We run the outdoor test channel of an irrigation district and want to lift river water with no fuel or mains power. We need a moored stream pump that the current drives through two long undulating fins.

1. Three machines a year, built by our own workshop. Aim for 6,000 euros each in parts and bought work, with no budget for tooling.
2. In a stream of 0.6 m/s, deliver at least 1.4 litres a minute at 1.5 bar.
3. Stay within 1.6 m length, 600 mm width and 400 mm depth at full fin travel, hose and cords apart.
4. Weigh at most 6 kg drained, and hover within 2 N of neutral on slack cords.
5. Moor at both ends with 5 mm cord, and take a 150 N pull.
6. Allow 3 N m at any fin support when someone forces a fin to its end of travel, and 53 N sideways on the lowest fitting underneath when the machine is dragged over the sill.
7. The hose may be shut while the stream runs. The pressure side must bear 2.3 bar.
8. Connect to our hose, 16 mm outside and 12 mm inside, which has a bypass on the bank. Stores keep G1/8 fittings and 6 mm tube.
9. Report fin swing at four places to our logger: four analogue inputs, 5 V, 100 mA fuse.
10. It must not roll and wind up its hose.
11. Keep grit over 0.1 mm out of the pumped water, and fingers, weed and gravel over 5 mm out of any transmission.
12. Run day and night in fresh water and sun, with one service a year using hand tools.

The workshop has lathes, mills, saws, printers, welding and a laser cutter. Local firms offer casting, moulding, gear cutting, sheet metal, coating, rubber goods and circuit boards.

**Design reasoning**

## What a slow stream can pay for

At 0.6 m/s the stream's dynamic pressure is ½ × 1000 × 0.6² = 180 Pa. The wanted output is 1.4 l/min × 1.5 bar = 3.5 W. The fins sweep a window of about 0.53 × 0.33 m, through which the stream carries 19 W, so the task is possible but leaves little to waste. A wave that the current pushes must also travel slower than the water. A wave 980 mm long at 0.5 Hz runs at 0.49 m/s, and I size the machine for that.

## Two fins that mirror each other

One rigid arm across a single shaft would be simplest. One fin would then rise as the other dips, and the machine would roll on its cords. I give each fin its own row of shafts, 64 mm apart, and make the rows turn in opposite directions.

The fin reaches 232 mm from its shaft. With arms level, the span is about 530 mm. Stops at ±45° keep the sweep to about 330 mm of depth.

## A wave cut from flat sheet

The outer edge of a full wave is about 1,190 mm long, while the inner edge covers 980 mm. A straight strip would have to stretch by a fifth. A moulded wave needs tooling, and its crests would want to stay where they were moulded. I cut a flat crescent from 3 mm cast polyurethane rubber. Clamps pull its curved inner edge straight, and the surplus outside stands in waves that can travel. Each clamp swivels on its arm, because the sheet also tilts along the spine: about 13° at work, within ±25°.

## Five pumps, a quarter wave apart

Five stations at 245 mm pitch cover one wave. Three at 490 mm would all reach the end of their swing together, and nothing would carry the wave past that point. A plain station 140 mm beyond each end pump holds the fin's corners and the mooring.

A cylinder on a 20 mm crank would need 26 mm of stroke, and over 52 mm plus its ends at full reach. That does not fit in a 56 mm collar. A vane on the arm's own shaft does. Its chamber has 20 mm radius and 16 mm length, and one 80° stroke sweeps 3.9 ml. Both sides pump, so ten vanes sweep 10 × 3.94 × 2 × 0.5 Hz = 2.4 l/min. I expect about 1.6 to arrive at 1.5 bar.

At that pressure a vane needs 0.42 N m, plus about 0.1 for its seals. I estimate that the fin gives an arm 0.2 to 0.3 N m per 100 Pa, or 0.36 to 0.54 N m here. A 24 mm chamber would ask for 0.74 N m and stall. A 12 mm one would deliver about 1.2 l/min, which is too little. Sixteen sits at the edge, so the bank's bypass is opened for starting.

## Gears that pass round the backbone

Two sectors in direct mesh would meet where the backbone runs. I use smaller sectors, module 1.25 with 34 teeth on the full circle, and two idlers above the backbone. Twelve idler teeth is the only count that fits: eleven hits the 14 mm tube, thirteen hits the case. The gears carry only the difference between the fins, as each arm drives its own vane. A printed guard shuts them in.

## A backbone that bends and comes apart

One tube through everything would mean stripping the outer stations to reach the middle one. Instead each pump station has its own 160 mm aluminium tube, and 8 mm glass-fibre rods span the bays. A steel ferrule bonded to the rod slips into the tube and is held by one 3 mm pin.

A bay bent by 5° over its 83 mm of free rod takes about 8 N m: 160 MPa in the rod, 41 MPa in the tube. The same rod in 6061-T6 would reach 290 MPa, past its yield of 276. The bending bypasses the pump bodies and their seals. The bays have no stops, so whoever lifts the machine must not bend them much further. That hazard stays open until stops or a lifting beam are added; neither is in the model yet.

## Seals that follow their own wear

Two polyethylene angles edge each vane, with a rubber pad, squeezed by 0.6 mm a side, pressing them outward. The tip slides 2.4 km a day. With a handbook wear factor of 2 × 10⁻⁶ mm³/N m at 0.24 MPa, that costs 0.42 mm a year. Polyethylene sleeves carry the vane's journals, and O-rings behind them close the leak path.

## Making fifteen pump stations a year

With no tooling money, collars, arms, clamps and gear sectors are printed in ASA, which stands sunlight. The collars are open ribbed cups that flood and drain, and the working bores are reamed afterwards. Milling them from solid would cost more and save no mass.

Printed layers might seep under pressure, so the pump body is milled acetal with its valve seats and passages inside. Its cover is aluminium, hard-coated and lapped where the seals slide. Vanes are milled PET, shafts are hollow hard-anodised aluminium, and bushes and idlers are acetal. Valves, strainers, fittings, glass-fibre rods and screws are bought.

## Water, lift and signals

Each pump draws through an 80 micron strainer underneath and delivers through a G1/8 tee on top. A 2 bar relief valve sits on the tee. A 6 mm tube leads through a check valve into the 16 mm hose, which runs above the spine and rises at the nose.

Eight bay floats and four neck floats hold 1.57 litres of foam. At 150 kg/m³ they lift 13 N.

Four stations have a magnet in the far shaft and an angle board facing it. One six-core lead links them: supply, ground and four signals. Each board shifts the signals by one pin, so all four are alike. An in-line coupler in each far float parts the lead.

## Building and servicing it

Each pump station is built on the bench: shafts with their gear sectors, arms, pump body, idlers and gear case, then valves, vanes and cover. The spine is joined from the middle outward with its collars on two straight rails. Once the epoxy has set, the rods are drilled for their pins. Floats, hose and leads follow, and the fins go on last.

For service, unbolt the fins, cut the bay's ties, lift off the floats, part hose and lead, and pull one pin. The rod draws out, then the cover and vanes come off over the tube's end.

## Check against the brief

The model doesn't yet have the wider fins, or name the cold-drawn swivel pins and UV-stabilised acetal, that are called for below.

- **Cost:** not costed; parts and bought work must be priced against the 6,000 euros before release. Printed collars, five like stations and flat-cut fins serve it.
- **1.4 l/min at 1.5 bar in 0.6 m/s:** likely missed as drawn, and to be tested. This is the main risk: 0.52 N m is needed against an estimated 0.36 to 0.54, and the wave may not start or keep its full stroke. The middle of that range is only 0.45, so before release the fins must be widened within the envelope, and the torque, the weight and the load on the swivel pins worked out again. Torque grows roughly with the square of the reach, so even at the full 600 mm width the low end comes to only 0.36 × (268/232)² = 0.48, and a wide fin's torque must first be measured in the test channel.
- **Envelope:** met as drawn, at about 1,380 × 530 × 330 mm against 1,600 × 600 × 400. Fins widened to the full 600 mm would sweep 2 × 268 × sin 45°, or about 380 mm of depth.
- **6 kg:** met by estimate, at 4.7 to 5.2 kg; to be weighed.
- **Hover within 2 N:** to be tested. It depends on foam density and on the gear cases flooding fully. The 0.5 kg spread in the weight alone may be 5 N. Floats can be trimmed if the machine rises; if it sinks, it needs more foam.
- **150 N mooring:** met by these sums at both ends; the tail is still to be tested. The highest stress is in the M6 bar: 75 N × 40 mm on its core is 280 MPa, against 600 for A4-80. A single cord pulling 20 mm off centre would put 3 N m on the eye's M6 shank, also about 280 MPa, which is past the yield of annealed 316. So each end has a two-legged cord, led off nearly level. It rises 17 mm in 171, which leaves the shank 150 N × 17/171 × 22 mm = 0.33 N m, or about 31 MPa.
- **3 N m on a fin:** missed if the swivel pin is annealed 316; the rest is to be tested. The printed stop sees 7 MPa, and the rib that holds it an estimated 13. If the push lands at the fin's edge, the 4.85 mm swivel pin sees 3 N m × 195/232 on 11.2 mm³, or 225 MPa, past that steel's yield of 205. It must be turned from cold-drawn 316 with a yield of at least 350. The clamp's ears see about 20 MPa in shear, and must be thickened if they crack.
- **53 N on the strainer:** 33 MPa in its neck (53 N × 34 mm on 55 mm³). Its thread in the acetal is to be tested.
- **2.3 bar:** to be leak-tested. Cover screws carry at most 170 N each.
- **Hose, G1/8 and 6 mm tube:** met, with connectors for 16 mm hose of 12 mm bore, G1/8 ports and 6 mm push-in sockets.
- **Logger:** met, with four signals, and 4 × 10 = 40 mA at 5 V on the 100 mA fuse.
- **No roll:** to be tested. The gears hold the fins as mirror images at the five pumps; the end arms are tied only by the fins.
- **Grit and gravel:** met, with 80 micron mesh against 0.1 mm, and case vents no more than 4.5 mm high against 5. Sand can still enter the gears, so their wear must be measured too.
- **Yearly service:** to be tested. Silt may wear the seals faster than the handbook figure. At 0.5 Hz the fins, arms and clamps are loaded 16 million times a year, and their fatigue has still to be worked out. White acetal grows brittle in sun, so pump bodies and tees need a UV-stabilised grade.

design.py (build123d, millimetres) builds the pieces and their assembly, and ends with product, the parts list, where each made piece names the folder of its shop programs. Its other words: bodies: what moves as one, the first standing still; joins: how the copies of a body hold; joints: a tree, each at 0 in the pose drawn; stops: copies that meet at the end of a range; couples: gears, screws, belts and cables; cables: drawn only; order: each copy with the way it comes from, and how far; show: about six seconds of the product at work; stands: false if it is held, hung or bolted down; slings: cloth or cord fast to two bodies; yearly: how many are made in a year; spec: the ratings, loads, sizes and flows of such a product; balances: it walks, flies, swims or balances. Part 1 of 3:

FILE: design.py
"""Undulating-fin stream pump: the current pushes waves along two polyurethane fins, whose arms rock the vanes of five pumps."""
from collections import defaultdict
from functools import cache
from math import acos, atan2, ceil, cos, degrees, pi, radians, sin, sqrt, tan

from build123d import *


# Spine: two rows of collars, a pump station at each pitch and a plain station at each end
AXIS_Z, ROW, COLLAR_D = 147.5, 32, 56
PITCH, END_X = 245, 630
STATION_X = (-END_X, *(k * PITCH for k in range(-2, 3)), END_X)
NOSE, MIDDLE, TAIL, PUMPS, SENSED = 0, 3, 6, range(1, 6), range(2, 6)
FAR, NEAR = 1, -1
ROCK = (24.5, 25, 22, -37.5, 28, 35, 36)  # each station's arms above level
SWIVEL = (0.5, 0, -3, 0.5, 6, 0.5, 0.5)  # each station's clamps, rising downstream
ROCK_MAX, SWIVEL_MAX, FLEX_MAX, EYE_MAX = 45, 25, 5, 10
STROKE, WAVE_L = 40, 4 * PITCH  # at work the arms swing so far each way, a quarter of a wave from pump to pump
WIDE_WEB, NARROW_WEB, WEB_R = 26.5, 17, 6  # half heights of the web between the rows, and its blend
EDGE, LEAD_IN = 0.6, 0.4

# Screws are stainless, and run in brass inserts or locking nuts
M3, M3_CLEAR, M3_INSERT, M3_INSERT_L = 3, 3.4, 4, 6
M4, M4_CLEAR, M4_CORE, M4_INSERT, INSERT_L, INSERT_ROOM = 4, 4.5, 3.3, 5, 8, 1.5
M6, M6_INSERT, M6_INSERT_L, M8, M8_FINE = 6, 7, 12, 8, 1
SCREW_R, SCREW_ANGLE, PLATE_SCREW_ANGLE, CENTRE_SCREW, TIE_SCREW, END_SCREW = 23, 45, 20, 10.6, 13, 11.5
PLATE_SCREW_L, TIE_SCREW_L, COVER_SCREW_L, END_SCREW_L, CLAMP_SCREW_L, SIDE_SCREW_L = 35, 16, 12, 25, 12, 10
TIE_HEAD_ROOM, SINK_D, NUT_AF, NUT_H, THIN_NUT_AF, THIN_NUT_H = 8, 8.96, 7, 5, 10, 3
DOWEL_D, DOWEL_L, DOWEL_TIGHT, DOWEL_SLIP, DOWEL_DEPTH = 3, 10, 2.97, 3.03, 6  # two place each piece that carries a bearing on the next
BRIDGE_DOWEL, COVER_DOWEL, END_DOWEL = 22, 53, (3.8, 6)

# A station's stack, and where each piece begins, downstream of the arms' middle
ARM_GAP, VERTEBRA_T, GUARD_T, PLATE_T, BODY_T, COVER_T = 22, 18, 17, 12, 40, 7
VERTEBRA_AT = -ARM_GAP / 2 - VERTEBRA_T
PLATE_AT = VERTEBRA_AT - GUARD_T - PLATE_T
BODY_AT = ARM_GAP / 2
COVER_AT = BODY_AT + BODY_T
BACK_AT = COVER_AT + COVER_T
END_VERTEBRA_T, HOUSING_T = 16, 28
END_SEAMS, HOUSING_SEAM_AT, BODY_SEAMS, SEAM_W, SEAM_DEPTH = (2.4, 6), 3, (18.4, 37), 1.2, 0.2
BRIDGE_W, LOWER_POST_W, BRIDGE_GAP, BRIDGE_R, END_BRIDGE_W = 16, 11, 16, 4, 14
VENT_W, VENT_H, VENT_AT, VENT_ANGLE = 8, 4.5, 6, 40  # three-cornered vents, low on both sides, drain link plate and vertebra
AIR_VENT = 10, 4  # a slot on top of the link plate, under the hose, lets the air out of the gear case
WALL, FLOOR, BOSS_D, SEAT_BOSS_D, WELL_BOSS_D = 1.4, 1, 8, 19, 32  # printed collars are ribbed cups that flood
BODY_WALL, BODY_FLOOR, BODY_DECK, BODY_RIB, WIDE_CORNER, CORNER = 1.6, 2, 4.5, 11, 5.2, 3.2  # the pump body is pocketed from the arms' side
COVER_WALL, COVER_FLOOR, COVER_RIB, COVER_BOSS_D = 1.3, 1.5, 2, 7  # and its cover from the back
BAND_AT, BAND_W, BAND_DEPTH, BAND_RUN_OUT, BANDS = 30, 12, 0.5, 12.5, ((-12, 98), (-98, -45))  # shallow bands round each pump, in degrees from its side

# Backbone: glass-fibre rods across the bays, and an aluminium tube through each pump station. A rod's bonded ferrule slips, greased, into the tube,
# and one pin holds it: with that pulled the backbone parts, and every piece and seal of the station comes off over the tube's end.
# A bay's full flex is 8 N m, or 41 MPa in the tube; none of it passes through plastic, screws or seals
SPINE_D, SPINE_WALL, SPINE_L, SPINE_HOLE, SPINE_PIN_AT = 14, 2, 160, 14.1, BACK_AT + 3.5
ROD_D, ROD_SEAT, ROD_GRIP, SOCKET_DEPTH, GLUE_ROOM = 8, 8.2, 32, 22, 0.5
FERRULE_SEAT, FERRULE_SEAT_L, FERRULE_PLAY, FERRULE_RIM_D, FERRULE_RIM_T = 10.2, ROD_GRIP + 1, 0.08, 12, 1
FERRULE_D, FERRULE_PIN_AT = FERRULE_SEAT - FERRULE_PLAY, SPINE_PIN_AT - SPINE_L / 2
ROD_L = PITCH - SPINE_L + 2 * ROD_GRIP
NECK_ROD_END = END_X - 2 * PITCH - BODY_AT - HOUSING_T + SOCKET_DEPTH  # from the middle of the last pump station
NECK_ROD_L = NECK_ROD_END - SPINE_L / 2 + ROD_GRIP
PIN_LUG_W, PIN_LUG_H = 8, 7  # on the cover

# Bearings and shafts
BORE_D, SHAFT_PLAY, SEAT_D, BUSH_TIGHT, BUSH_L, FLANGE_D, FLANGE_T, END_PLAY = 10, 0.1, 14, 0.09, 10, 20, 1.5, 0.25
BUSH_BORE = 10.1  # pressing, the shaft's coat and water leave 0.1 of play
SHAFT_D, SHAFT_L, SHAFT_AT, END_SHAFT_L = BORE_D - SHAFT_PLAY, 91, -45.2, 46
SHAFT_BORE, SHAFT_BORE_L = 5.5, 62
TANG, TANG_PLAY, TANG_L, TANG_D, TANG_RAMP = (7, 5), 0.2, 16.5, 9, 1  # the vane floats on this tang, and fits the chamber one way only
HUB_PIN_D, HUB_PIN_L, PUNCH_HOLE, CROSS_PIN_D, CROSS_PIN_L = 3, 22, 4, 2, 16  # ISO 8752
LIP_SEAL_L, LIP_T, LIP_PRESS = 3, 0.5, 0.1
SEAT_DEPTH, SHOULDER_BORE = BUSH_L + LIP_SEAL_L + 0.2, 11  # the lip seal is shut in between bush and shoulder, and its land runs 4 mm past the lip
LUG_R0, LUG_R1, LUG_ANGLE, LUG_H, STOP_RIB = 13, 21.5, 15, 7, 4.5  # rocking stop
LUG_RIB = 8  # it runs from bush to bush, and holds both lugs upright when the arms strike them

# Two gear sectors and two idlers keep the fins in step, all inside a shut guard
MODULE, TEETH, SECTOR_TEETH, IDLER_TEETH, PRESSURE_ANGLE, BACKLASH = 1.25, 34, 17, 12, 25, 0.12
GEAR_W, GEAR_HUB_D, GEAR_WEB, GEAR_RIM, GEAR_POCKET_ANGLE = 12, HUB_PIN_L, 2.1, 2.5, 80
GEAR_AT = VERTEBRA_AT - 2 * END_PLAY - GEAR_W / 2  # pushed home against the vertebra, it brings the shaft's other pin hole to the arm's
IDLER_X = MODULE * IDLER_TEETH / 2
IDLER_Y = sqrt((MODULE * (TEETH + IDLER_TEETH) / 2) ** 2 - (ROW - IDLER_X) ** 2)
IDLER_L, IDLER_BORE, AXLE_D, AXLE_L, AXLE_ROOM = GUARD_T - 2 * END_PLAY, 4.1, 4, 28, 6

# Arms and fin clamps
ARM_T = ARM_GAP - 2 * (FLANGE_T + END_PLAY)
ARM_BACK, ARM_CHEEK = 24, (3, 8, 20)  # its back clears the backbone, and its cheeks are flush with the collars
ARM_TIP, TIP_W, TAPER_FROM, SPOKE_W, SPOKE_RIB = 37, 13, 22, 14, 3
SWIVEL_D, SWIVEL_PLAY, SWIVEL_TIGHT, SWIVEL_FROM, SWIVEL_HEAD_D, SWIVEL_HEAD_T = 5, 0.15, 0.06, 19.3, 8, 1.5
SWIVEL_SEAT, SWIVEL_FLANGE_D, SWIVEL_FLANGE_T = 8, 11, 1
CROSS_PIN_AT, WINDOW_FROM, WINDOW_TO = 22.4, 18.5, 24.5
SWIVEL_BUSH_L = ARM_TIP - WINDOW_TO
WASHER_D, WASHER_BORE, WASHER_T, WASHER_ROOM = 10, 5.3, 1, 0.4  # ISO 7089, M5: it takes the fin's pull from the cross pin to the bush
CLAMP_FROM, CLAMP_L, CLAMP_W, CLAMP_DROP, EAR_D, EAR_T, NUT_SUNK, NUT_TIGHT = 38.3, 22, 10, 4.5, 11, 4.5, 2.5, 0.08
BOLT_AT, BOLTS, CORNER_BOLT_AT, CORNER_BOLTS = 52.3, (-12, 12), CLAMP_FROM + EAR_D / 2, (29, 53)
FIN_GRIP, BACKING_T = 2.9, 1.5

# Vane pump: the rooms over and under the vanes each have an inlet and an outlet valve, so an arm is loaded alike up and down, and the fins stay centred.
# A stroke of 80 degrees sweeps 3.9 ml, so ten vanes sweep 2.4 litres a minute at 0.5 Hz, and deliver about 1.6 at 1.5 bar.
# Each takes 0.1 N m for its seals, and 0.14 N m for each 50 kPa
CHAMBER_R, CHAMBER_L, CHAMBER_ANGLE = 20, 16, 90
CHAMBER_AT, POCKET_DEPTH = COVER_AT - CHAMBER_L / 2, BODY_T - CHAMBER_L - BODY_FLOOR
# Each journal of a vane runs in a sleeve. An O-ring shuts the way behind it, and presses its face on the hub's shoulder with 20 N
SLEEVE_BORE, SLEEVE_L, SLEEVE_TIGHT, SLEEVE_LEAD_IN, SLEEVE_DEPTH = 11, 4.4, 0.03, 0.2, 5.6
HUB_D, JOURNAL_D, JOURNAL_L = SEAT_D - 0.3, SLEEVE_BORE - SHAFT_PLAY, 5
VANE_W, VANE_CLEAR, FACE_CLEAR, VANE_ROOT = 8, 0.15, 0.1, 2.6
SEAL_T, SEAL_PLAY, SEAL_CORNER, SEAL_LAP, SEAL_FROM, PAD_T, PAD_SQUEEZE = 2, 0.1, 1.6, 4, HUB_D / 2 - 0.1, 1.5, 0.6
STRIP_W, CORD_D, CORD_L, CORD_SQUEEZE, ABUTMENT_W = 4, 3, CHAMBER_L + 0.4, 0.5, 4.2
ABUTMENT_R = HUB_D / 2 + SEAL_T + CORD_D - CORD_SQUEEZE
ORING_CORD, GROOVE_W, GROOVE_DEPTH = 1.5, 2, 1.15  # the cover seats on the body, and squeezes its O-rings 23%
OUTER_LOOP = (42, 0, 5), (30, 17, 7), (-30, 17, 7), (-42, 0, 5), (-30, -17, 7), (30, -17, 7)  # round chambers and galleries
INNER_LOOP = (0, 0, 9.5), (0, 10, 5), (0, 0, 9.5), (0, -10, 5)  # round backbone and middle screws
GALLERY_AT, GALLERY_W, GALLERY_L, GALLERY_DEPTH, PASSAGE_D, MANIFOLD_W = 19.5, 4, 58, 6, 4, 36
PORT_AT, PORT_X = BODY_AT + 7, 11  # the outlet is on top, to the far side; the inlet is underneath, to the near side
PORT_D, PORT_CORE, PORT_PITCH, PORT_THREAD, PORT_DEPTH = 9.73, 8.8, 0.907, 7.5, 9.5  # G1/8, ISO 228
CARTRIDGE_Y, CARTRIDGE_SEAT, CARTRIDGE_HEAD, CARTRIDGE_L, CARTRIDGE_THREAD, CARTRIDGE_DEPTH = 16.5, 10, 2, 6, 7.5, 9  # the valves screw into the galleries' floors
CARTRIDGE_ENTRY, CARTRIDGE_EXIT = 4.6, 3.4
DRILLING_D, DRILLING_L, PASSAGE_L = 4.2, WIDE_WEB + CARTRIDGE_Y + 4, COVER_AT - PORT_AT + 3.5
SIDE_SCREW_AT = COLLAR_D / 2 - BAND_DEPTH - 0.2
SIDE_SINK_D, SIDE_THREAD, SIDE_HOLE_DEPTH = SINK_D + COLLAR_D - 2 * SIDE_SCREW_AT, SIDE_SCREW_L + 2, SIDE_SCREW_L + 3.2

FLOAT_D, FLOAT_L, FLOAT_BORE, NECK_FLOAT_D, NECK_FLOAT_L = 46, 114, 10, 42, 35
FLOAT_SLOT_W, FLOAT_SLOT_FROM, LEAD_ENTRY, GLAND_ROOM = 5, 30, 36, 22  # the sensor lead presses in sideways
COUPLER_D, COUPLER_L, COUPLER_AT = 9, 46, 58  # it hangs in the lead, free to slide in the far float as the spine bends
SADDLE_L, SADDLE_LOW, SADDLE_TOP, SADDLE_W, SADDLE_THROAT, SADDLE_AT = 12, -11, 36.5, 24, 5, (-22, 32)
TIE_W, TIE_T, TIE_HEAD, TIE_AT = 7.6, 1.6, (11.8, 7.6, 12), (-22, 34)
NECK_TIE_W, NECK_TIE_T, NECK_TIE_HEAD, NECK_TIE_AT, NECK_SADDLE_W = 4.8, 1.3, (8, 5.5, 8), 8, 30  # the neck floats are tied on likewise

# Plumbing
HOSE_D, HOSE_BORE, HOSE_Y, HOSE_Z, TUBE_D, TUBE_BORE = 16, 12, -7, 42.5, 6, 4
WYE_AT, WYE_D, WYE_L, WYE_ROLL, BRANCH_D, BRANCH_L, BRANCH_ANGLE = 110, 19, 76, 40, 16, 45, 35
WYE_NUT_D, WYE_NUT_L, WYE_NUT_FLUTES, BARB_L, CLIP_W, CLIP_T = 21, 28, 12, 12, 8, 0.7
RISER_AT, RISER_SLOPE, RISER_ROLL = (-590, -24, 90), 28, 15
TEE_H, TEE_D, TEE_L, TEE_BASE_H, COLLET_D, COLLET_L, FITTING_AF, FITTING_THREAD = 38, 12, 26, 22, 10.5, 3, 13, 6
TEE_NUT_AF, TEE_NUT_L = 11, 5
VALVE_D, VALVE_L, STEM_L, RELIEF_CAP_D, RELIEF_CAP_L = 17, 36, 12, 15, 12
RELIEF_BAR, PEAK_BAR = 2, 2.3  # the relief valves' setting, clear of the 1.5 bar delivered, and what a pump reaches against a shut hose
STRAINER_L, STRAINER_D, STRAINER_HEX_H, STRAINER_WALL, STRAINER_BORE = 34, 10, 5, 1, 5

# Mooring
ROD_END_B, ROD_END_C, ROD_END_HEAD, ROD_END_BALL, ROD_END_H, ROD_END_THREAD = 9, 6.75, 20, 12.7, 36, 22  # ISO 12240-4, M6
EYE_OUT, BAR_L, SPACER_D, SPACER_WALL, KNOB_D, KNOB_H, KNOB_THREAD, CORD = 22, 130, 8, 0.8, 20, 18, 11, 5
SPACER_L = (BAR_L - ROD_END_B) / 2 - KNOB_THREAD

# Angle sensors
BOARD_D, BOARD_T, BOARD_DEPTH, LID_D, LID_T, SENSOR_PLAY, WELL_D = 26, 1, 3.5, 29, 0.5, 0.2, 23
MAGNET_D, MAGNET_T, MAGNET_BORE, LEAD_D, LEAD_HOLE, LEAD_AT = 6, 3, 6.1, 5, 6, 4.5
GLAND_AF, GLAND_L, GLAND_THREAD, GLAND_NUT_H, GLAND_HOLE, GLAND_BOSS_D = 11, 13, 5, 3, 8.3, 16  # M8
GLAND_WALL = GLAND_THREAD - GLAND_NUT_H

# Fins: a flat crescent whose evenly spaced bolts lie on an arc. The clamps pull that arc straight, so that the rest lies in waves, at any phase.
# From the first pump to the last the outer edge is 1190 mm long, as much as a wave of the full stroke takes.
# The sheet is cast polyurethane of 55 Shore D (E = 100 MPa): bolted on, it stores 1.4 J, and each 100 Pa of the stream gives an arm 0.2 to 0.3 N m.
FIN_T = 3
FIN_BOLT_R, FIN_TIP_R, FIN_WIDTH, FIN_HEM = 975, 900, 190, 10
FIN_SPAN, FIN_END_SPAN, FIN_SLOT = 253, 91, (14, 7)  # from clamp to clamp along the arc; the slots let the fitter even out the pull
FIN_CLAMPS = (-2 * FIN_SPAN - FIN_END_SPAN, *(k * FIN_SPAN for k in range(-2, 3)), 2 * FIN_SPAN + FIN_END_SPAN)
FIN_HOLLOW = 20  # the inner edge is hollowed alike in each bay, so that it gives as the arms pass each other
FIN_FLARE = 8  # past the last pumps it sweeps outward, by so much at the corner clamps
FIN_CORNER, FIN_CORNER_RUN = 90, 240  # the outer corners are rounded off so deep, over so much of the edge
FIN_WAVE = (  # lines along which the sheet stays straight: place on the inner arc, place on the outer arc, degrees of curl at each line
    (-626, -730, 0), (-491, -618, -0.1), (-384, -576, -0.4), (-265, -535, -0.7), (-215, -494, -5.9), (-178, -388, -17), (-150, -152, 9.1),
    (-125, -91, 5.4), (-100, -62, 1.1), (-72, -38, 0.9), (-17, -15, 0.6), (58, 8, 0.7), (87, 33, 1), (111, 62, 4),
    (135, 122, 7.5), (160, 328, -5.7), (195, 522, -14.6), (247, 572, -3.3), (369, 602, -1.1), (428, 635, -0.3), (626, 730, 0))
FIN_CURLS, FIN_SECTION_GAP = 3 * (len(FIN_WAVE) - 1), 18
DOT_D, DOT_PAIR, DOT_PITCH, DOT_INSET, DOT_PAIRS = 5, 11, 46, 62, 26

LOW, HIGH = (Align.CENTER, Align.CENTER, Align.MIN), (Align.CENTER, Align.CENTER, Align.MAX)
OVER = Rot(0, 180, 0)
ROWS = (Pos(ROW, 0), Pos(-ROW, 0) * Rot(0, 0, 180))  # x points outward on both
QUARTERS = (1, 1), (-1, 1), (-1, -1), (1, -1)
SCREW_SPOTS = [(sx * (ROW + SCREW_R * cos(radians(SCREW_ANGLE))), sy * SCREW_R * sin(radians(SCREW_ANGLE))) for sx, sy in QUARTERS]
PLATE_SPOTS = [(way * (ROW + SCREW_R * cos(radians(PLATE_SCREW_ANGLE))), way * SCREW_R * sin(radians(PLATE_SCREW_ANGLE))) for way in (1, -1)]
CENTRE_SPOTS, TIE_SPOTS, END_SPOTS, GALLERY_SPOTS, BRIDGE_DOWELS = ([(0, y), (0, -y)] for y in (CENTRE_SCREW, TIE_SCREW, END_SCREW, GALLERY_AT, BRIDGE_DOWEL))
COVER_DOWELS, END_DOWELS = ([(x, y), (-x, -y)] for x, y in ((COVER_DOWEL, 0), END_DOWEL))
IDLER_SPOTS = [(IDLER_X, IDLER_Y), (-IDLER_X, IDLER_Y)]
INLET_SPOTS, OUTLET_SPOTS = ([(x, CARTRIDGE_Y), (x, -CARTRIDGE_Y)] for x in (-PORT_X, PORT_X))
INLET_PORT, OUTLET_PORT = (Rot(0, 0, turn) * Pos(PORT_X, WIDE_WEB, PORT_AT - BODY_AT) * Rot(-90, 0, 0) for turn in (180, 0))  # on the pump body


# ---------------------------------------------------------------- sketches that several pieces share
def polar(r, angle):
    return r * cos(radians(angle)), r * sin(radians(angle))


def mirrored(spots):
    """The same spots, seen from the other side of their piece."""
    return [(-x, y) for x, y in spots]


def collars(web):
    """The two collars and the web between them."""
    with BuildSketch() as outline:
        with Locations(*ROWS):
            Circle(COLLAR_D / 2)
        Rectangle(2 * ROW, 2 * web)
        fillet([v for v in outline.vertices() if abs(abs(v.Y) - web) < 1e-6], WEB_R)
    return outline.sketch


def bridge():
    """The two posts that pass between the arms, over and under the backbone."""
    with BuildSketch() as posts:
        Rectangle(BRIDGE_W, WIDE_WEB, align=(Align.CENTER, Align.MIN))
        Rectangle(LOWER_POST_W, WIDE_WEB, align=(Align.CENTER, Align.MAX))
        Rectangle(BRIDGE_W, BRIDGE_GAP, mode=Mode.SUBTRACT)
        fillet([v for v in posts.vertices() if abs(v.Y) < BRIDGE_GAP], BRIDGE_R)
    return posts.sketch


def sector(inner, outer, angle):
    """Part of a ring, so many degrees to each side of -x."""
    with BuildSketch() as part:
        with BuildLine():
            CenterArc((0, 0), outer, 180 - angle, 2 * angle)
            Polyline(polar(outer, 180 + angle), (0, 0), polar(outer, 180 - angle))
        make_face()
        if inner:
            Circle(inner, mode=Mode.SUBTRACT)
    return part.sketch


def kidney(radius, width, start, end):
    """A slot bent round the origin."""
    with BuildSketch() as slot:
        SlotArc(Edge.make_circle(radius, start_angle=start, end_angle=end), width)
    return slot.sketch


def coring(web, *kept):
    """The hollow of a printed collar: all inside its wall but the ribs and what else is kept."""
    with BuildSketch() as hollow:
        add(collars(web))
        offset(amount=-WALL)
        with Locations(*ROWS), PolarLocations(0, 2, angular_range=180):
            Rectangle(COLLAR_D + WEB_R, WALL, mode=Mode.SUBTRACT)
        for shape in kept:
            add(shape, mode=Mode.SUBTRACT)
    return hollow.sketch


def discs(d, spots):
    with BuildSketch() as shapes:
        with Locations(*spots):
            Circle(d / 2)
    return shapes.sketch


def rim_bosses(d, *angles):
    """Screw bosses on both collars, tied to the wall."""
    with BuildSketch() as bosses:
        with Locations(*ROWS), Locations(*(Rot(0, 0, angle) * Pos(SCREW_R + d / 2, 0) for angle in angles)):
            SlotCenterToCenter(d, d)
    return bosses.sketch


def gear_case_bosses():
    """What link plate and vertebra keep for the backbone, the idlers' axles and the two screws."""
    with BuildSketch() as bosses:
        Circle(SEAT_BOSS_D / 2)
        Rectangle(WALL, 2 * WIDE_WEB)
        with Locations((0, IDLER_Y)):
            SlotCenterToCenter(2 * IDLER_X, BOSS_D)
        add(rim_bosses(BOSS_D, PLATE_SCREW_ANGLE))
    return bosses.sketch


def milled_pockets(wall, corner, kept):
    """All inside the collars' wall but what is kept, with the corners that a cutter leaves."""
    with BuildSketch() as hollow:
        offset(collars(WIDE_WEB), -wall)
        add(kept, mode=Mode.SUBTRACT)
    with BuildSketch() as pockets:
        for face in hollow.faces():
            add(Face(face.outer_wire().offset_2d(-corner).offset_2d(corner)))
    return pockets.sketch


def body_pockets():
    """Round both bush seats, down to the chambers' floor."""
    with BuildSketch() as kept:
        add(discs(SEAT_BOSS_D, ROWS))
        Rectangle(MANIFOLD_W, COLLAR_D)
        Rectangle(2 * ROW, BODY_WALL)
    return milled_pockets(BODY_WALL, WIDE_CORNER, kept.sketch)


def deep_pockets():
    """On from those, beside the chambers."""
    with BuildSketch() as kept:
        add(discs(SEAT_BOSS_D, ROWS))
        Rectangle(2 * (ROW + BODY_FLOOR), COLLAR_D)
        Rectangle(2 * ROW + COLLAR_D, BODY_RIB)
        add(rim_bosses(BOSS_D, SCREW_ANGLE, -SCREW_ANGLE))
    return milled_pockets(BODY_WALL, CORNER, kept.sketch)


def cover_pockets():
    with BuildSketch() as kept:
        add(discs(SEAT_D + 2 * COVER_FLOOR, [*ROWS, Pos()]))
        add(pin_lugs())
        SlotCenterToCenter(2 * CENTRE_SCREW, COVER_BOSS_D, rotation=90)
        Rectangle(COVER_RIB, COLLAR_D)
        Rectangle(2 * ROW + COLLAR_D, COVER_RIB)
        with Locations(*ROWS), Locations((COLLAR_D / 2, 0)):
            SlotCenterToCenter(2 * ROW + COLLAR_D - 2 * COVER_DOWEL, DOWEL_D + 2 * COVER_FLOOR)
        add(rim_bosses(COVER_BOSS_D, SCREW_ANGLE, -SCREW_ANGLE))
    return milled_pockets(COVER_WALL, CORNER, kept.sketch)


def pin_lugs():
    with BuildSketch() as bar:
        RectangleRounded(HUB_PIN_L, PIN_LUG_W, 1)
    return bar.sketch


def lugs():
    with BuildSketch() as both:
        with Locations(*ROWS):
            add(sector(LUG_R0, LUG_R1, LUG_ANGLE))
    return both.sketch


def chambers():
    """The rooms in which the vanes swing, with the hub bores."""
    with BuildSketch() as room:
        add(sector(0, CHAMBER_R, CHAMBER_ANGLE))
        fillet([v for v in room.vertices() if abs(v.Y) > SEAT_D], CORNER)
        Circle(SEAT_D / 2)
    with BuildSketch() as both:
        with Locations(*ROWS):
            add(room.sketch)
    return both.sketch


def hexagon(across_flats):
    with BuildSketch() as shape:
        RegularPolygon(across_flats / 2, 6, major_radius=False)
    return shape.sketch


def galleries():
    with BuildSketch() as slots:
        with Locations(*GALLERY_SPOTS):
            SlotOverall(GALLERY_L, GALLERY_W)
    return slots.sketch


def rounded_hull(*circles):
    """The outline that a taut band takes round circles (x, y, radius), listed anticlockwise."""
    def normal(a, b):
        return degrees(atan2(b[1] - a[1], b[0] - a[0]) - acos((a[2] - b[2]) / Vector(b[0] - a[0], b[1] - a[1]).length))

    with BuildSketch() as hull:
        with BuildLine():
            for before, here, after in zip(circles[-1:] + circles[:-1], circles, circles[1:] + circles[:1]):
                on, off = normal(before, here), normal(here, after)
                arc = CenterArc(here[:2], here[2], on, (off - on) % 360)
                Line(arc @ 1, Vector(after[:2]) + polar(after[2], off))
        make_face()
    return hull.sketch


def groove(loop):
    with BuildSketch() as track:
        add(rounded_hull(*((x, y, r + GROOVE_W / 2) for x, y, r in loop)))
        add(rounded_hull(*((x, y, r - GROOVE_W / 2) for x, y, r in loop)), mode=Mode.SUBTRACT)
    return track.sketch


def root_radius(teeth):
    return MODULE * (teeth / 2 - 1.25)


def tooth(teeth):
    """One involute tooth of a wheel, on +x."""
    pitch_r, pressure = MODULE * teeth / 2, radians(PRESSURE_ANGLE)
    base_r, root_r, tip_r = pitch_r * cos(pressure), root_radius(teeth), pitch_r + MODULE

    def half_tooth(r):
        roll = acos(base_r / r)
        return degrees((pi * MODULE / 2 - BACKLASH) / (2 * pitch_r) + tan(pressure) - pressure - tan(roll) + roll)

    with BuildSketch() as one:
        with BuildLine():
            flank = Spline([polar(r, half_tooth(r)) for r in (base_r + (tip_r - base_r) * k / 4 for k in range(5))])
            Polyline((root_r - 2, 0), polar(root_r - 1, half_tooth(base_r)), flank @ 0)
            mirror(about=Plane.XZ)
            ThreePointArc(flank @ 1, (tip_r, 0), polar(tip_r, -half_tooth(tip_r)))
        make_face()
    return one.sketch


def seam(web=NARROW_WEB):
    with BuildSketch() as band:
        Rectangle(3 * COLLAR_D, 2 * COLLAR_D)
        offset(collars(web), -SEAM_DEPTH, mode=Mode.SUBTRACT)
    return band.sketch


def vents():
    """What the two vents take out of a printed collar's wall."""
    with BuildPart() as both:
        with BuildSketch(Pos(ROW, 0, VENT_AT) * Rot(0, 0, -VENT_ANGLE) * Plane.YZ.offset(COLLAR_D / 2).location):
            Polygon((VENT_H / 2, -VENT_W / 2), (VENT_H / 2, VENT_W / 2), (-VENT_H / 2, 0), align=None)
        extrude(amount=2 * WALL, both=True)
        mirror(about=Plane.YZ)
    return both.part


# ---------------------------------------------------------------- stations
def make_link_plate():
    with BuildSketch() as duct:
        with Locations((ROW, 0)):
            Circle(WELL_BOSS_D / 2)
            Rectangle(LEAD_HOLE + 2 * WALL, COLLAR_D / 2, align=(Align.CENTER, Align.MAX))
    with BuildPart() as plate:
        extrude(collars(WIDE_WEB), PLATE_T)
        chamfer(plate.edges().group_by(Axis.Z)[0], EDGE)
        extrude(Plane.XY.offset(FLOOR) * coring(WIDE_WEB, gear_case_bosses(), duct.sketch), PLATE_T, dir=(0, 0, 1), mode=Mode.SUBTRACT)
        add(vents(), mode=Mode.SUBTRACT)
        with BuildSketch(Plane.XZ.offset(-WIDE_WEB)):
            with Locations((HOSE_Y, VENT_AT)):
                SlotOverall(*AIR_VENT)
        extrude(amount=2 * WALL, mode=Mode.SUBTRACT)
        with Locations(*PLATE_SPOTS):
            Hole(M3_CLEAR / 2)
        with Locations((0, 0, PLATE_T)):
            CounterSinkHole(SPINE_HOLE / 2, SPINE_HOLE / 2 + LEAD_IN, counter_sink_angle=90)
            with Locations(*IDLER_SPOTS):
                CounterSinkHole(IDLER_BORE / 2, IDLER_BORE / 2 + LEAD_IN, AXLE_ROOM, 90)
        with Locations((ROW, 0, PLATE_T)):  # a well for the sensor board
            for d, depth in ((LID_D + SENSOR_PLAY, LID_T), (BOARD_D + 2 * SENSOR_PLAY, BOARD_DEPTH), (WELL_D, PLATE_T - FLOOR)):
                Hole(d / 2, depth)
        with Locations((ROW, 0)):  # one lead comes in through a gland; the other is potted all along the duct
            Cylinder(GLAND_BOSS_D / 2, GLAND_WALL, align=LOW)
            Hole(GLAND_HOLE / 2)
        with BuildSketch(Plane.XZ.offset(WELL_D / 2 - 1)):
            with Locations((ROW, LEAD_AT)):
                RegularPolygon(LEAD_HOLE / 2, 8, major_radius=False, rotation=22.5)
        extrude(amount=COLLAR_D, mode=Mode.SUBTRACT)
    return plate.part


def make_gear_guard():
    """It spaces link plate and vertebra, and shuts the gears in against fingers, weed and gravel."""
    with BuildPart() as guard:
        with BuildSketch():
            add(collars(WIDE_WEB))
            offset(amount=-WALL, mode=Mode.SUBTRACT)
            add(rim_bosses(M3_CLEAR + 2 * WALL, PLATE_SCREW_ANGLE))
            add(collars(WIDE_WEB), mode=Mode.INTERSECT)
            add(discs(M3_CLEAR, PLATE_SPOTS), mode=Mode.SUBTRACT)
        extrude(amount=GUARD_T)
    return guard.part


def vertebra(web, thickness, *kept):
    """Two bush seats, with the lugs that stop the arms."""
    with BuildSketch() as rib:
        Rectangle(2 * ROW, LUG_RIB)
    with BuildPart() as block:
        extrude(collars(web), thickness)
        chamfer(block.edges().group_by(Axis.Z)[0], EDGE)
        extrude(Plane.XY.offset(FLOOR) * coring(web, *kept, discs(SEAT_BOSS_D, ROWS), lugs(), rib.sketch), thickness, dir=(0, 0, 1), mode=Mode.SUBTRACT)
        extrude(Plane.XY.offset(thickness) * lugs(), LUG_H, dir=(0, 0, 1))
        with Locations(Pos(0, 0, thickness)), Locations(*ROWS):
            CounterSinkHole(SEAT_D / 2, SEAT_D / 2 + LEAD_IN, counter_sink_angle=90)
    return block.part


def make_vertebra():
    with BuildSketch() as seats:  # for the bridge's posts
        add(discs(TIE_HEAD_ROOM + 2 * WALL, TIE_SPOTS))
        Rectangle(BOSS_D, 2 * WIDE_WEB)
    with BuildPart() as block:
        add(vertebra(WIDE_WEB, VERTEBRA_T, gear_case_bosses(), seats.sketch))
        add(vents(), mode=Mode.SUBTRACT)
        with Locations(OVER):
            CounterSinkHole(SPINE_HOLE / 2, SPINE_HOLE / 2 + LEAD_IN, counter_sink_angle=90)
            with Locations(*TIE_SPOTS):
                CounterBoreHole(M4_CLEAR / 2, TIE_HEAD_ROOM / 2, VERTEBRA_T + INSERT_L - TIE_SCREW_L)
            with Locations(*IDLER_SPOTS):
                CounterSinkHole(AXLE_D / 2, AXLE_D / 2 + LEAD_IN, DOWEL_DEPTH, 90)
        with Locations(*PLATE_SPOTS):
            Hole(M3_INSERT / 2)
        with Locations((0, 0, VERTEBRA_T)), Locations(*BRIDGE_DOWELS):
            CounterSinkHole(DOWEL_SLIP / 2, DOWEL_SLIP / 2 + LEAD_IN, counter_sink_angle=90)
    return block.part


def end_bridge():
    with BuildSketch() as bar:
        Rectangle(END_BRIDGE_W, 2 * NARROW_WEB)
    return bar.sketch


def make_end_vertebra():
    with BuildPart() as block:
        add(vertebra(NARROW_WEB, END_VERTEBRA_T, end_bridge()))
        Hole(M6_INSERT / 2)
        with Locations(*END_SPOTS):
            Hole(M4_CLEAR / 2)
        with Locations((0, 0, END_VERTEBRA_T)), Locations(*mirrored(END_DOWELS)):
            CounterSinkHole(DOWEL_SLIP / 2, DOWEL_SLIP / 2 + LEAD_IN, DOWEL_DEPTH, 90)
        for at in END_SEAMS:
            extrude(Plane.XY.offset(at) * seam(), SEAM_W, dir=(0, 0, 1), mode=Mode.SUBTRACT)
    return block.part


def make_end_housing():
    with BuildPart() as housing:
        extrude(collars(NARROW_WEB), HOUSING_T)
        chamfer(housing.edges().group_by(Axis.Z)[0], EDGE)
        extrude(Plane.XY.offset(HOUSING_T) * end_bridge(), ARM_GAP, dir=(0, 0, 1))
        extrude(Plane.XY.offset(FLOOR) * coring(NARROW_WEB, end_bridge(), discs(SEAT_BOSS_D, ROWS)), HOUSING_T, dir=(0, 0, 1), mode=Mode.SUBTRACT)
        with Locations(Pos(0, 0, HOUSING_T)), Locations(*ROWS):
            CounterSinkHole(SEAT_D / 2, SEAT_D / 2 + LEAD_IN, counter_sink_angle=90)
        with Locations(Pos(0, 0, HOUSING_T + ARM_GAP)):
            with Locations(*END_SPOTS):
                Hole(M4_INSERT / 2, M6_INSERT_L)
            with Locations(*END_DOWELS):
                Hole(DOWEL_TIGHT / 2, DOWEL_DEPTH)
        with Locations(OVER):
            CounterSinkHole(ROD_SEAT / 2, ROD_SEAT / 2 + LEAD_IN, SOCKET_DEPTH + GLUE_ROOM, 90)
        with Locations(Pos(0, 0, SOCKET_DEPTH / 2) * Rot(90, 0, 0)):
            Cylinder(HUB_PIN_D / 2, 2 * NARROW_WEB, mode=Mode.SUBTRACT)
        extrude(Plane.XY.offset(HOUSING_SEAM_AT) * seam(), SEAM_W, dir=(0, 0, 1), mode=Mode.SUBTRACT)
    return housing.part


def make_pump_body():
    """Both chambers open to +z, and the bridge reaches along -z to the vertebra. A gallery joins the two upper rooms, another the two lower;
    one drilling from each port passes the backbone, and meets a passage from each gallery's valve."""
    top = Plane.XY.offset(BODY_T)
    with BuildPart() as body:
        extrude(collars(WIDE_WEB), BODY_T)
        extrude(bridge(), ARM_GAP, dir=(0, 0, -1))
        extrude(body_pockets(), POCKET_DEPTH, dir=(0, 0, 1), mode=Mode.SUBTRACT)
        extrude(Plane.XY.offset(POCKET_DEPTH) * deep_pockets(), BODY_T - BODY_DECK - POCKET_DEPTH, dir=(0, 0, 1), mode=Mode.SUBTRACT)
        with BuildSketch(top):
            add(chambers())
            with Locations(*ROWS):
                SlotOverall(2 * ABUTMENT_R, ABUTMENT_W)
        extrude(amount=-CHAMBER_L, mode=Mode.SUBTRACT)
        extrude(top * galleries(), GALLERY_DEPTH, dir=(0, 0, -1), mode=Mode.SUBTRACT)
        for loop in (OUTER_LOOP, INNER_LOOP):
            extrude(top * groove(loop), GROOVE_DEPTH, dir=(0, 0, -1), mode=Mode.SUBTRACT)
        for at in BODY_SEAMS:
            extrude(Plane.XY.offset(at) * seam(WIDE_WEB), SEAM_W, dir=(0, 0, 1), mode=Mode.SUBTRACT)
        with BuildSketch(Plane.XY.offset(BAND_AT)):
            for start, end in BANDS:
                add(Pos(ROW, 0) * kidney(COLLAR_D / 2 - BAND_DEPTH + BAND_RUN_OUT, 2 * BAND_RUN_OUT, start, end))
            mirror(about=Plane.YZ)
        extrude(amount=BAND_W / 2, both=True, mode=Mode.SUBTRACT)
        with Locations(OVER), Locations(*ROWS):
            CounterSinkHole(SEAT_D / 2, SEAT_D / 2 + LEAD_IN, SEAT_DEPTH, 90)
        with Locations(top):
            CounterSinkHole(SPINE_HOLE / 2, SPINE_HOLE / 2 + LEAD_IN, counter_sink_angle=90)
            with Locations(*ROWS):
                CounterBoreHole(SHOULDER_BORE / 2, SEAT_D / 2, CHAMBER_L + SLEEVE_DEPTH, BODY_T)
            with Locations(*INLET_SPOTS, *OUTLET_SPOTS):
                CounterBoreHole(M8 / 2, CARTRIDGE_SEAT / 2, GALLERY_DEPTH, GALLERY_DEPTH + CARTRIDGE_THREAD)
                Hole((M8 - M8_FINE) / 2, GALLERY_DEPTH + CARTRIDGE_DEPTH)
                Hole(PASSAGE_D / 2, PASSAGE_L)
            for spots, d, depth in ((SCREW_SPOTS + CENTRE_SPOTS, M3_INSERT, M3_INSERT_L + INSERT_ROOM), (COVER_DOWELS, DOWEL_TIGHT, DOWEL_DEPTH)):
                with Locations(*spots):
                    Hole(d / 2, depth)
        with Locations(Pos(0, 0, -ARM_GAP) * OVER):
            for spots, d, depth in ((TIE_SPOTS, M4_INSERT, INSERT_L + INSERT_ROOM), (BRIDGE_DOWELS, DOWEL_TIGHT, DOWEL_DEPTH)):
                with Locations(*spots):
                    Hole(d / 2, depth)
        with Locations(INLET_PORT, OUTLET_PORT):
            for d, depth in ((PORT_D, PORT_THREAD), (PORT_CORE, PORT_DEPTH), (DRILLING_D, DRILLING_L)):
                Hole(d / 2, depth)
        with Locations(*ROWS), Locations(Pos(COLLAR_D / 2, 0, BAND_AT) * Rot(0, 90, 0)):  # blind holes for the rails that line the stations up; screws keep the silt out
            CounterSinkHole(M4 / 2, SIDE_SINK_D / 2, SIDE_THREAD, 90)
            Hole(M4_CORE / 2, SIDE_HOLE_DEPTH)
    return body.part


def make_pump_cover():
    """It carries the vanes' outer sleeves, and its lugs pin the station to the backbone."""
    with BuildPart() as cover:
        extrude(collars(WIDE_WEB), COVER_T)
        chamfer(cover.edges().group_by(Axis.Z)[-1], LEAD_IN)
        extrude(Plane.XY.offset(COVER_FLOOR) * cover_pockets(), COVER_T, dir=(0, 0, 1), mode=Mode.SUBTRACT)
        extrude(pin_lugs(), COVER_T + PIN_LUG_H)
        with Locations(*SCREW_SPOTS, *CENTRE_SPOTS):
            Hole(M3_CLEAR / 2)
        with Locations(*COVER_DOWELS):
            Hole(DOWEL_SLIP / 2)
        with Locations(OVER):
            CounterSinkHole(SPINE_HOLE / 2, SPINE_HOLE / 2 + LEAD_IN, counter_sink_angle=90)
            with Locations(*ROWS):  # their edges stay sharp for the seals; the lead-in is on the sleeve
                Hole(SEAT_D / 2, SLEEVE_DEPTH)
        with Locations(Pos(0, 0, SPINE_PIN_AT - COVER_AT) * Rot(0, 90, 0)):
            Cylinder(HUB_PIN_D / 2, HUB_PIN_L, mode=Mode.SUBTRACT)
    return cover.part


def vane_outline():
    with BuildSketch() as outline:
        Rectangle(CHAMBER_R, VANE_W, align=(Align.MAX, Align.CENTER))
        Circle(CHAMBER_R - VANE_CLEAR, mode=Mode.INTERSECT)
        Circle(HUB_D / 2)
        fillet([v for v in outline.vertices() if abs(abs(v.Y) - VANE_W / 2) < 1e-6 and v.X > -HUB_D / 2], VANE_ROOT)
    return outline.sketch


def make_vane():
    with BuildPart() as vane:
        Cylinder(JOURNAL_D / 2, CHAMBER_L + 2 * JOURNAL_L)
        chamfer(vane.edges().filter_by(GeomType.CIRCLE), EDGE)
        Cylinder(HUB_D / 2, CHAMBER_L)
        extrude(vane_outline(), CHAMBER_L / 2 - FACE_CLEAR, both=True)
        with Locations((-SEAL_FROM, 0)):  # the seal's slot
            Box(CHAMBER_R, SEAL_T + SEAL_PLAY, CHAMBER_L, align=(Align.MAX, Align.CENTER, Align.CENTER), mode=Mode.SUBTRACT)
        Box(*TANG, 2 * CHAMBER_L, mode=Mode.SUBTRACT)
    return vane.part


def make_hub_sleeve():
    """Its sealing face lies on z = 0."""
    with BuildPart() as sleeve:
        Cylinder((SEAT_D + SLEEVE_TIGHT) / 2, SLEEVE_L, align=LOW)
        chamfer(sleeve.edges().sort_by(Axis.Z)[-1], SLEEVE_LEAD_IN)
        Hole(SLEEVE_BORE / 2)
    return sleeve.part


def make_vane_seal():
    """Two of these angles lap half and half at the vane's tip, so that each can follow its own corner of the chamber. x counts from the row's axis."""
    with BuildPart() as seal:
        with BuildSketch():
            with Locations((SEAL_FROM, CHAMBER_L / 2)):
                Rectangle(CHAMBER_R - SEAL_FROM, (CHAMBER_L + SEAL_LAP) / 2, align=(Align.MIN, Align.MAX))
            RectangleRounded(2 * (CHAMBER_R - SEAL_T), CHAMBER_L - 2 * SEAL_T, SEAL_CORNER, mode=Mode.SUBTRACT)
        extrude(amount=SEAL_T)
        with Locations((CHAMBER_R, 0, SEAL_T / 2)):
            Box(2 * SEAL_T, SEAL_LAP, SEAL_T, align=LOW, mode=Mode.SUBTRACT)
    return seal.part


def make_seal_pad():
    """It lies inside the two vane seals, and presses them apart and outward."""
    with BuildPart() as pad:
        with BuildSketch():
            with Locations((SEAL_FROM - PAD_SQUEEZE, 0)):
                RectangleRounded(CHAMBER_R - SEAL_FROM - SEAL_T + 2 * PAD_SQUEEZE, CHAMBER_L - 2 * (SEAL_T - PAD_SQUEEZE), SEAL_CORNER + PAD_SQUEEZE, align=(Align.MIN, Align.CENTER))
        extrude(amount=PAD_T)
    return pad.part


def make_abutment_seal():
    with BuildPart() as strip:
        Box(CHAMBER_L, STRIP_W, SEAL_T, align=LOW)
    return strip.part


def make_gear_sector():
    """The teeth stand a quarter pitch off the middle, so that the idlers of two like sectors mesh."""
    step, root_r = 360 / TEETH, root_radius(TEETH)
    with BuildPart() as gear:
        with BuildSketch():
            Circle(GEAR_HUB_D / 2)
            add(sector(0, root_r, SECTOR_TEETH * step / 2), rotation=step / 4)
            with PolarLocations(0, SECTOR_TEETH, 180 + step / 4 - (SECTOR_TEETH - 1) / 2 * step, SECTOR_TEETH * step):
                add(tooth(TEETH))
        extrude(amount=GEAR_W)
        extrude(Plane.XY.offset(GEAR_WEB) * sector(GEAR_HUB_D / 2, root_r - GEAR_RIM, GEAR_POCKET_ANGLE), GEAR_W, dir=(0, 0, 1), mode=Mode.SUBTRACT)
        with Locations((0, 0, GEAR_W)):
            CounterSinkHole(BORE_D / 2, BORE_D / 2 + LEAD_IN, counter_sink_angle=90)
        with Locations(Pos(GEAR_HUB_D / 2, 0, GEAR_W / 2) * Rot(0, 90, 0)):
            CounterSinkHole(HUB_PIN_D / 2, HUB_PIN_D / 2 + LEAD_IN, GEAR_HUB_D + 1, 90)
    return gear.part


def make_idler():
    with BuildPart() as gear:
        with BuildSketch():
            Circle(root_radius(IDLER_TEETH))
            with PolarLocations(0, IDLER_TEETH):
                add(tooth(IDLER_TEETH))
        extrude(amount=IDLER_L)
        with Locations((0, 0, IDLER_L)):
            CounterSinkHole(IDLER_BORE / 2, IDLER_BORE / 2 + LEAD_IN, counter_sink_angle=90)
    return gear.part


def make_arm():
    """x points to the fin; the stop lug runs in the hollow on the -z side."""
    waist = CROSS_PIN_D / 2 / cos(radians(SWIVEL_MAX))
    mouth = waist + ARM_T / 2 * tan(radians(SWIVEL_MAX))
    x, y, r = ARM_CHEEK
    outline = rounded_hull((0, 0, ARM_BACK), (x, -y, r), (ARM_TIP - 2, -TIP_W / 2 + 1, 2), (ARM_TIP - 2, TIP_W / 2 - 1, 2), (x, y, r))
    with BuildSketch() as hollow:  # all but rim, hub, spoke and the two ribs that meet the lug
        offset(outline, -WALL)
        Circle(HUB_PIN_L / 2, mode=Mode.SUBTRACT)
        Rectangle(ARM_TIP, SPOKE_RIB, align=(Align.MIN, Align.CENTER), mode=Mode.SUBTRACT)
        with Locations((WINDOW_FROM - 2 * WALL, 0)):
            Rectangle(ARM_TIP, SPOKE_W, align=(Align.MIN, Align.CENTER), mode=Mode.SUBTRACT)
        for way, side in ((1, Align.MIN), (-1, Align.MAX)):
            with Locations(Rot(0, 0, 180 + way * (ROCK_MAX + LUG_ANGLE))):
                Rectangle(COLLAR_D, STOP_RIB, align=(Align.MIN, side), mode=Mode.SUBTRACT)
        split(bisect_by=Plane.YZ.offset(TAPER_FROM - 1), keep=Keep.BOTTOM)
    with BuildPart() as arm:
        extrude(outline, ARM_T / 2, both=True)
        with BuildSketch(Plane.XZ):  # thinner toward the tip
            Polygon((TAPER_FROM, ARM_T / 2), (ARM_TIP, TIP_W / 2), (ARM_TIP, ARM_T / 2), align=None)
            mirror(about=Plane.XZ)
        extrude(amount=COLLAR_D, both=True, mode=Mode.SUBTRACT)
        extrude(Plane.XY.offset(ARM_T / 2 - FLOOR) * hollow.sketch, ARM_T, dir=(0, 0, -1), mode=Mode.SUBTRACT)
        with BuildSketch(Plane.YZ.offset(WINDOW_FROM)):  # the cross pin swings in this window
            Polygon((waist, 0), (mouth, ARM_T / 2), (-mouth, ARM_T / 2), (-waist, 0), (-mouth, -ARM_T / 2), (mouth, -ARM_T / 2), align=None)
        extrude(amount=WINDOW_TO - WINDOW_FROM, mode=Mode.SUBTRACT)
        with Locations(Pos(0, 0, -ARM_T / 2) * OVER):
            CounterSinkHole(BORE_D / 2, BORE_D / 2 + LEAD_IN, counter_sink_angle=90)
        with Locations(Plane.YZ.offset(ARM_TIP)):
            CounterSinkHole(SWIVEL_SEAT / 2, SWIVEL_SEAT / 2 + LEAD_IN, SWIVEL_BUSH_L, 90)
            Hole(WASHER_BORE / 2, ARM_TIP - WINDOW_FROM + 1)
        with Locations((WINDOW_TO, 0)):  # the thrust washer drops into this slot
            Box(WASHER_T + WASHER_ROOM, WASHER_D + WASHER_ROOM, ARM_T, align=(Align.MAX, Align.CENTER, Align.CENTER), mode=Mode.SUBTRACT)
        with Locations(Rot(90, 0, 0), Rot(-90, 0, 0)), Locations((0, 0, COLLAR_D / 2)):  # the rim guides pin and punch to the hub
            CounterBoreHole(HUB_PIN_D / 2, PUNCH_HOLE / 2, 3 * WALL, COLLAR_D / 2)
    return arm.part

def pin_hole_mouths(z):
    return [Pos(0, 0, z) * Rot(turn, 0, 0) * Pos(0, 0, SHAFT_D / 2) for turn in (90, -90)]


def tang():
    with BuildSketch() as flats:
        Rectangle(*(side - TANG_PLAY for side in TANG))
    return flats.sketch


def make_shaft():
    shoulder = SHAFT_L - TANG_L
    with BuildPart() as shaft:
        with BuildSketch(Plane.XZ):  # the lip seal clears the tang and climbs the ramp
            Polygon((0, 0), (SHAFT_D / 2 - LEAD_IN, 0), (SHAFT_D / 2, LEAD_IN), (SHAFT_D / 2, shoulder - TANG_RAMP), (TANG_D / 2, shoulder),
                    (TANG_D / 2, SHAFT_L - TANG_RAMP), (TANG_D / 2 - TANG_RAMP, SHAFT_L), (0, SHAFT_L), align=None)
        revolve(axis=Axis.Z)
        with BuildSketch(Plane.XY.offset(shoulder)):
            Circle(SHAFT_D)
            add(tang(), mode=Mode.SUBTRACT)
        extrude(amount=TANG_L, mode=Mode.SUBTRACT)
        with Locations(OVER):
            CounterBoreHole(SHAFT_BORE / 2, MAGNET_BORE / 2, MAGNET_T, SHAFT_BORE_L)
        with Locations(*pin_hole_mouths(-SHAFT_AT), *(Rot(0, 0, 90) * mouth for mouth in pin_hole_mouths(GEAR_AT - SHAFT_AT))):
            CounterSinkHole(HUB_PIN_D / 2, HUB_PIN_D / 2 + EDGE, SHAFT_D / 2, 90)
    return shaft.part


def make_end_shaft():
    with BuildPart() as shaft:
        Cylinder(SHAFT_D / 2, END_SHAFT_L)
        chamfer(shaft.edges().filter_by(GeomType.CIRCLE), LEAD_IN)
        Hole(SHAFT_BORE / 2)
        with Locations(*pin_hole_mouths(0)):
            CounterSinkHole(HUB_PIN_D / 2, HUB_PIN_D / 2 + EDGE, SHAFT_D / 2, 90)
    return shaft.part


def flanged_bush(bore, seat, length, flange_d, flange_t):
    """Its flange stands on z = 0, is a thrust washer, and is trapped by what turns on it, so the bush can't walk out."""
    outer, inner = (seat + BUSH_TIGHT) / 2, bore / 2
    with BuildPart() as bush:
        with BuildSketch(Plane.XZ):
            Polygon((inner, -length + LEAD_IN), (inner + LEAD_IN, -length), (outer - LEAD_IN, -length), (outer, -length + LEAD_IN), (outer, 0),
                    (flange_d / 2, 0), (flange_d / 2, flange_t), (inner + LEAD_IN, flange_t), (inner, flange_t - LEAD_IN), align=None)
        revolve(axis=Axis.Z)
    return bush.part


def make_bush():
    return flanged_bush(BUSH_BORE, SEAT_D, BUSH_L, FLANGE_D, FLANGE_T)


def make_swivel_bush():
    return flanged_bush(SWIVEL_D, SWIVEL_SEAT, SWIVEL_BUSH_L, SWIVEL_FLANGE_D, SWIVEL_FLANGE_T)


def make_sensor_board():
    with BuildPart() as board:
        Cylinder(BOARD_D / 2, BOARD_T, align=LOW)
    return board.part


def make_sensor_lid():
    with BuildPart() as lid:
        Cylinder(LID_D / 2, LID_T, align=LOW)
    return lid.part


# ---------------------------------------------------------------- fin clamps, along x from the row's axis, with the fin below
def ears(radius, bolts):
    with BuildSketch() as plate:
        with Locations((radius, sum(bolts) / 2)):
            SlotCenterToCenter(abs(bolts[1] - bolts[0]), EAR_D, rotation=90)
        with Locations(*((radius, y) for y in bolts)):
            Circle(M4_CLEAR / 2, mode=Mode.SUBTRACT)
    return plate.sketch


def clamp(radius, bolts):
    with BuildPart() as jaw:
        with BuildSketch(Plane.YZ.offset(CLAMP_FROM)):
            Circle(CLAMP_W / 2)
            Rectangle(CLAMP_W, CLAMP_W / 2, align=(Align.CENTER, Align.MAX))
        extrude(amount=CLAMP_L)
        split(bisect_by=Plane.XY.offset(-CLAMP_DROP))
        with BuildSketch(Plane.XY.offset(-CLAMP_DROP)):
            with Locations((radius, bolts[0] / 2)):
                Rectangle(EAR_D, abs(bolts[0]))
            add(ears(radius, bolts))
            with Locations((radius, bolts[0])):
                Circle(M4_CLEAR / 2, mode=Mode.SUBTRACT)
        extrude(amount=EAR_T)
        if bolts[0] > 0:  # a corner clamp's long reach is deep at its root
            with BuildSketch(Plane.YZ.offset(radius - EAR_D / 2)):
                Polygon((0, EAR_T - CLAMP_DROP), (bolts[1] - EAR_D / 2, EAR_T - CLAMP_DROP), (CLAMP_W, CLAMP_W / 2), (0, CLAMP_W / 2), align=None)
            extrude(amount=EAR_D, dir=(1, 0, 0))
        with BuildSketch(Plane.XY.offset(EAR_T - CLAMP_DROP - NUT_SUNK)):  # tight pockets keep the nuts until their screws draw them home
            with Locations(*((radius, y) for y in bolts)):
                add(hexagon(NUT_AF - NUT_TIGHT), rotation=90)
        extrude(amount=CLAMP_W, mode=Mode.SUBTRACT)
        with Locations(Plane.YZ.offset(CLAMP_FROM + CLAMP_L)):
            CounterSinkHole(SWIVEL_D / 2, SWIVEL_D / 2 + LEAD_IN, CLAMP_L, 90)
    return jaw.part


def make_clamp():
    return clamp(BOLT_AT, BOLTS)


def make_left_corner_clamp():
    return clamp(CORNER_BOLT_AT, CORNER_BOLTS)


def make_right_corner_clamp():
    with BuildPart() as jaw:
        add(make_left_corner_clamp())
        mirror(about=Plane.XZ, mode=Mode.REPLACE)
    return jaw.part


def make_backing_plate():
    with BuildPart() as plate:
        extrude(ears(0, BOLTS), BACKING_T, dir=(0, 0, 1))
    return plate.part


def make_swivel_pin():
    """z counts from the row's axis: a journal for the arm, a tight, knurled seat for the clamp, and a head."""
    journal, seat, end = (SWIVEL_D - SWIVEL_PLAY) / 2, (SWIVEL_D + SWIVEL_TIGHT) / 2, CLAMP_FROM + CLAMP_L
    with BuildPart() as pin:
        with BuildSketch(Plane.XZ):
            Polygon((0, SWIVEL_FROM), (journal - LEAD_IN, SWIVEL_FROM), (journal, SWIVEL_FROM + LEAD_IN), (journal, CLAMP_FROM + 1), (seat, CLAMP_FROM + 2),
                    (seat, end), (SWIVEL_HEAD_D / 2, end), (SWIVEL_HEAD_D / 2, end + SWIVEL_HEAD_T), (0, end + SWIVEL_HEAD_T), align=None)
        revolve(axis=Axis.Z)
        with Locations(Pos(0, 0, CROSS_PIN_AT) * Rot(90, 0, 0)):
            Cylinder(CROSS_PIN_D / 2, SWIVEL_D, mode=Mode.SUBTRACT)
    return pin.part


# ---------------------------------------------------------------- backbone, bays and mooring
def make_spine_tube():
    """Its pin holes lie level, where the heaving of the fins doesn't strain it."""
    with BuildPart() as spine:
        Cylinder(SPINE_D / 2, SPINE_L)
        Hole(SPINE_D / 2 - SPINE_WALL)
        with Locations(Pos(), OVER):
            with Locations((0, 0, SPINE_L / 2)):
                CounterSinkHole(FERRULE_SEAT / 2, FERRULE_SEAT / 2 + LEAD_IN, FERRULE_SEAT_L, 90)
            with Locations(Pos(0, 0, SPINE_PIN_AT) * Rot(0, 90, 0)):
                Cylinder(HUB_PIN_D / 2, 2 * SPINE_D, mode=Mode.SUBTRACT)
    return spine.part


def make_ferrule():
    """Its rim stands on z = 0, the tube's end."""
    with BuildPart() as ferrule:
        Cylinder(FERRULE_D / 2, ROD_GRIP, align=HIGH)
        chamfer(ferrule.edges().sort_by(Axis.Z)[0], LEAD_IN)
        Cylinder(FERRULE_RIM_D / 2, FERRULE_RIM_T, align=LOW)
        Hole(ROD_SEAT / 2)
        with Locations(Pos(0, 0, FERRULE_PIN_AT) * Rot(0, 90, 0)):
            Cylinder(HUB_PIN_D / 2, SPINE_D, mode=Mode.SUBTRACT)
    return ferrule.part


def pinned_rod(start, length, *pins):
    """It is drilled through the pin holes of its sockets once the epoxy has set, with all collars lying on two straight rails."""
    with BuildPart() as rod:
        with Locations((0, 0, start)):
            Cylinder(ROD_D / 2, length, align=LOW, rotation=(0, 0, 45))
        with Locations(*pins):
            Cylinder(HUB_PIN_D / 2, 2 * ROD_D, mode=Mode.SUBTRACT)
    return rod.part


def core_pins():
    return [Pos(0, 0, z) * Rot(0, 90, 0) for z in (SPINE_PIN_AT, PITCH - SPINE_PIN_AT)]


def neck_pins():
    return [core_pins()[0], Pos(0, 0, NECK_ROD_END - SOCKET_DEPTH / 2) * Rot(90, 0, 0)]


def make_core_rod():
    """z counts from the middle of a pump station, as on the neck rod."""
    return pinned_rod(SPINE_L / 2 - ROD_GRIP, ROD_L, *core_pins())


def make_neck_rod():
    return pinned_rod(SPINE_L / 2 - ROD_GRIP, NECK_ROD_L, *neck_pins())


def make_float():
    with BuildPart() as sleeve:
        Cylinder(FLOAT_D / 2, FLOAT_L, align=LOW)
        with Locations((0, 0, FLOAT_L)):
            CounterSinkHole(FLOAT_BORE / 2, GLAND_ROOM / 2, counter_sink_angle=90)
        with BuildSketch(Plane.XZ):
            with Locations((0, FLOAT_L)):
                SlotOverall(2 * (FLOAT_L - FLOAT_SLOT_FROM), FLOAT_SLOT_W, rotation=90)
        extrude(amount=FLOAT_D, mode=Mode.SUBTRACT)
    return sleeve.part


def make_neck_float():
    with BuildPart() as block:
        Cylinder(NECK_FLOAT_D / 2, NECK_FLOAT_L, align=LOW)
    return block.part


def saddle_jaws():
    """The rod's seat in a saddle, and the throat that leads to it from below."""
    with BuildSketch() as gap:
        Circle(ROD_D / 2)
        Polygon((-SADDLE_THROAT / 2, 0), (-SADDLE_THROAT / 2, -ROD_D / 2), (-ROD_D / 2, SADDLE_LOW), (ROD_D / 2, SADDLE_LOW), (SADDLE_THROAT / 2, -ROD_D / 2),
                (SADDLE_THROAT / 2, 0), align=None)
    return gap.sketch


def make_saddle():
    """Firm foam: it snaps over the rod and carries the hose branch; the tied floats press its jaws shut."""
    with BuildPart() as saddle:
        with BuildSketch():
            Polygon((-SADDLE_W / 2, SADDLE_LOW), (SADDLE_W / 2, SADDLE_LOW), (SADDLE_W / 2, FLOAT_D / 2 - 5), (HOSE_Y + SADDLE_W / 2, SADDLE_TOP),
                    (HOSE_Y - SADDLE_W / 2, SADDLE_TOP), (HOSE_Y - SADDLE_W / 2, FLOAT_D / 2), (-SADDLE_W / 2, FLOAT_D / 2 - 5), align=None)
            with Locations(*ROWS):
                Circle(FLOAT_D / 2, mode=Mode.SUBTRACT)
            with Locations((HOSE_Y, HOSE_Z)):
                Circle(WYE_D / 2, mode=Mode.SUBTRACT)
            add(saddle_jaws(), mode=Mode.SUBTRACT)
        extrude(amount=SADDLE_L)
    return saddle.part


def make_neck_saddle():
    with BuildPart() as saddle:
        with BuildSketch():
            Rectangle(NECK_SADDLE_W, -2 * SADDLE_LOW)
            add(discs(NECK_FLOAT_D, ROWS), mode=Mode.SUBTRACT)
            add(saddle_jaws(), mode=Mode.SUBTRACT)
        extrude(amount=SADDLE_L)
    return saddle.part


def make_mooring_spacer():
    with BuildPart() as tube:
        Cylinder(SPACER_D / 2, SPACER_L, align=LOW)
        Hole(SPACER_D / 2 - SPACER_WALL)
    return tube.part


# ---------------------------------------------------------------- places
def across_spine(x, y=0, z=0):
    """A frame with z downstream, x to the far side and y up."""
    return Pos(x, y, AXIS_Z + z) * Plane.YZ.location


def radial(n, side):
    return Vector(0, side * cos(radians(ROCK[n])), sin(radians(ROCK[n])))


def row_centre(n, side):
    return Vector(STATION_X[n], side * ROW, AXIS_Z)


def arm_place(n, side):
    return Plane(row_centre(n, side), radial(n, side), (-1 if n == TAIL else 1, 0, 0)).location


def clamp_place(n, side):
    return Plane(row_centre(n, side), radial(n, side), Vector(side, 0, 0).cross(radial(n, side))).location * Rot(-side * SWIVEL[n], 0, 0)
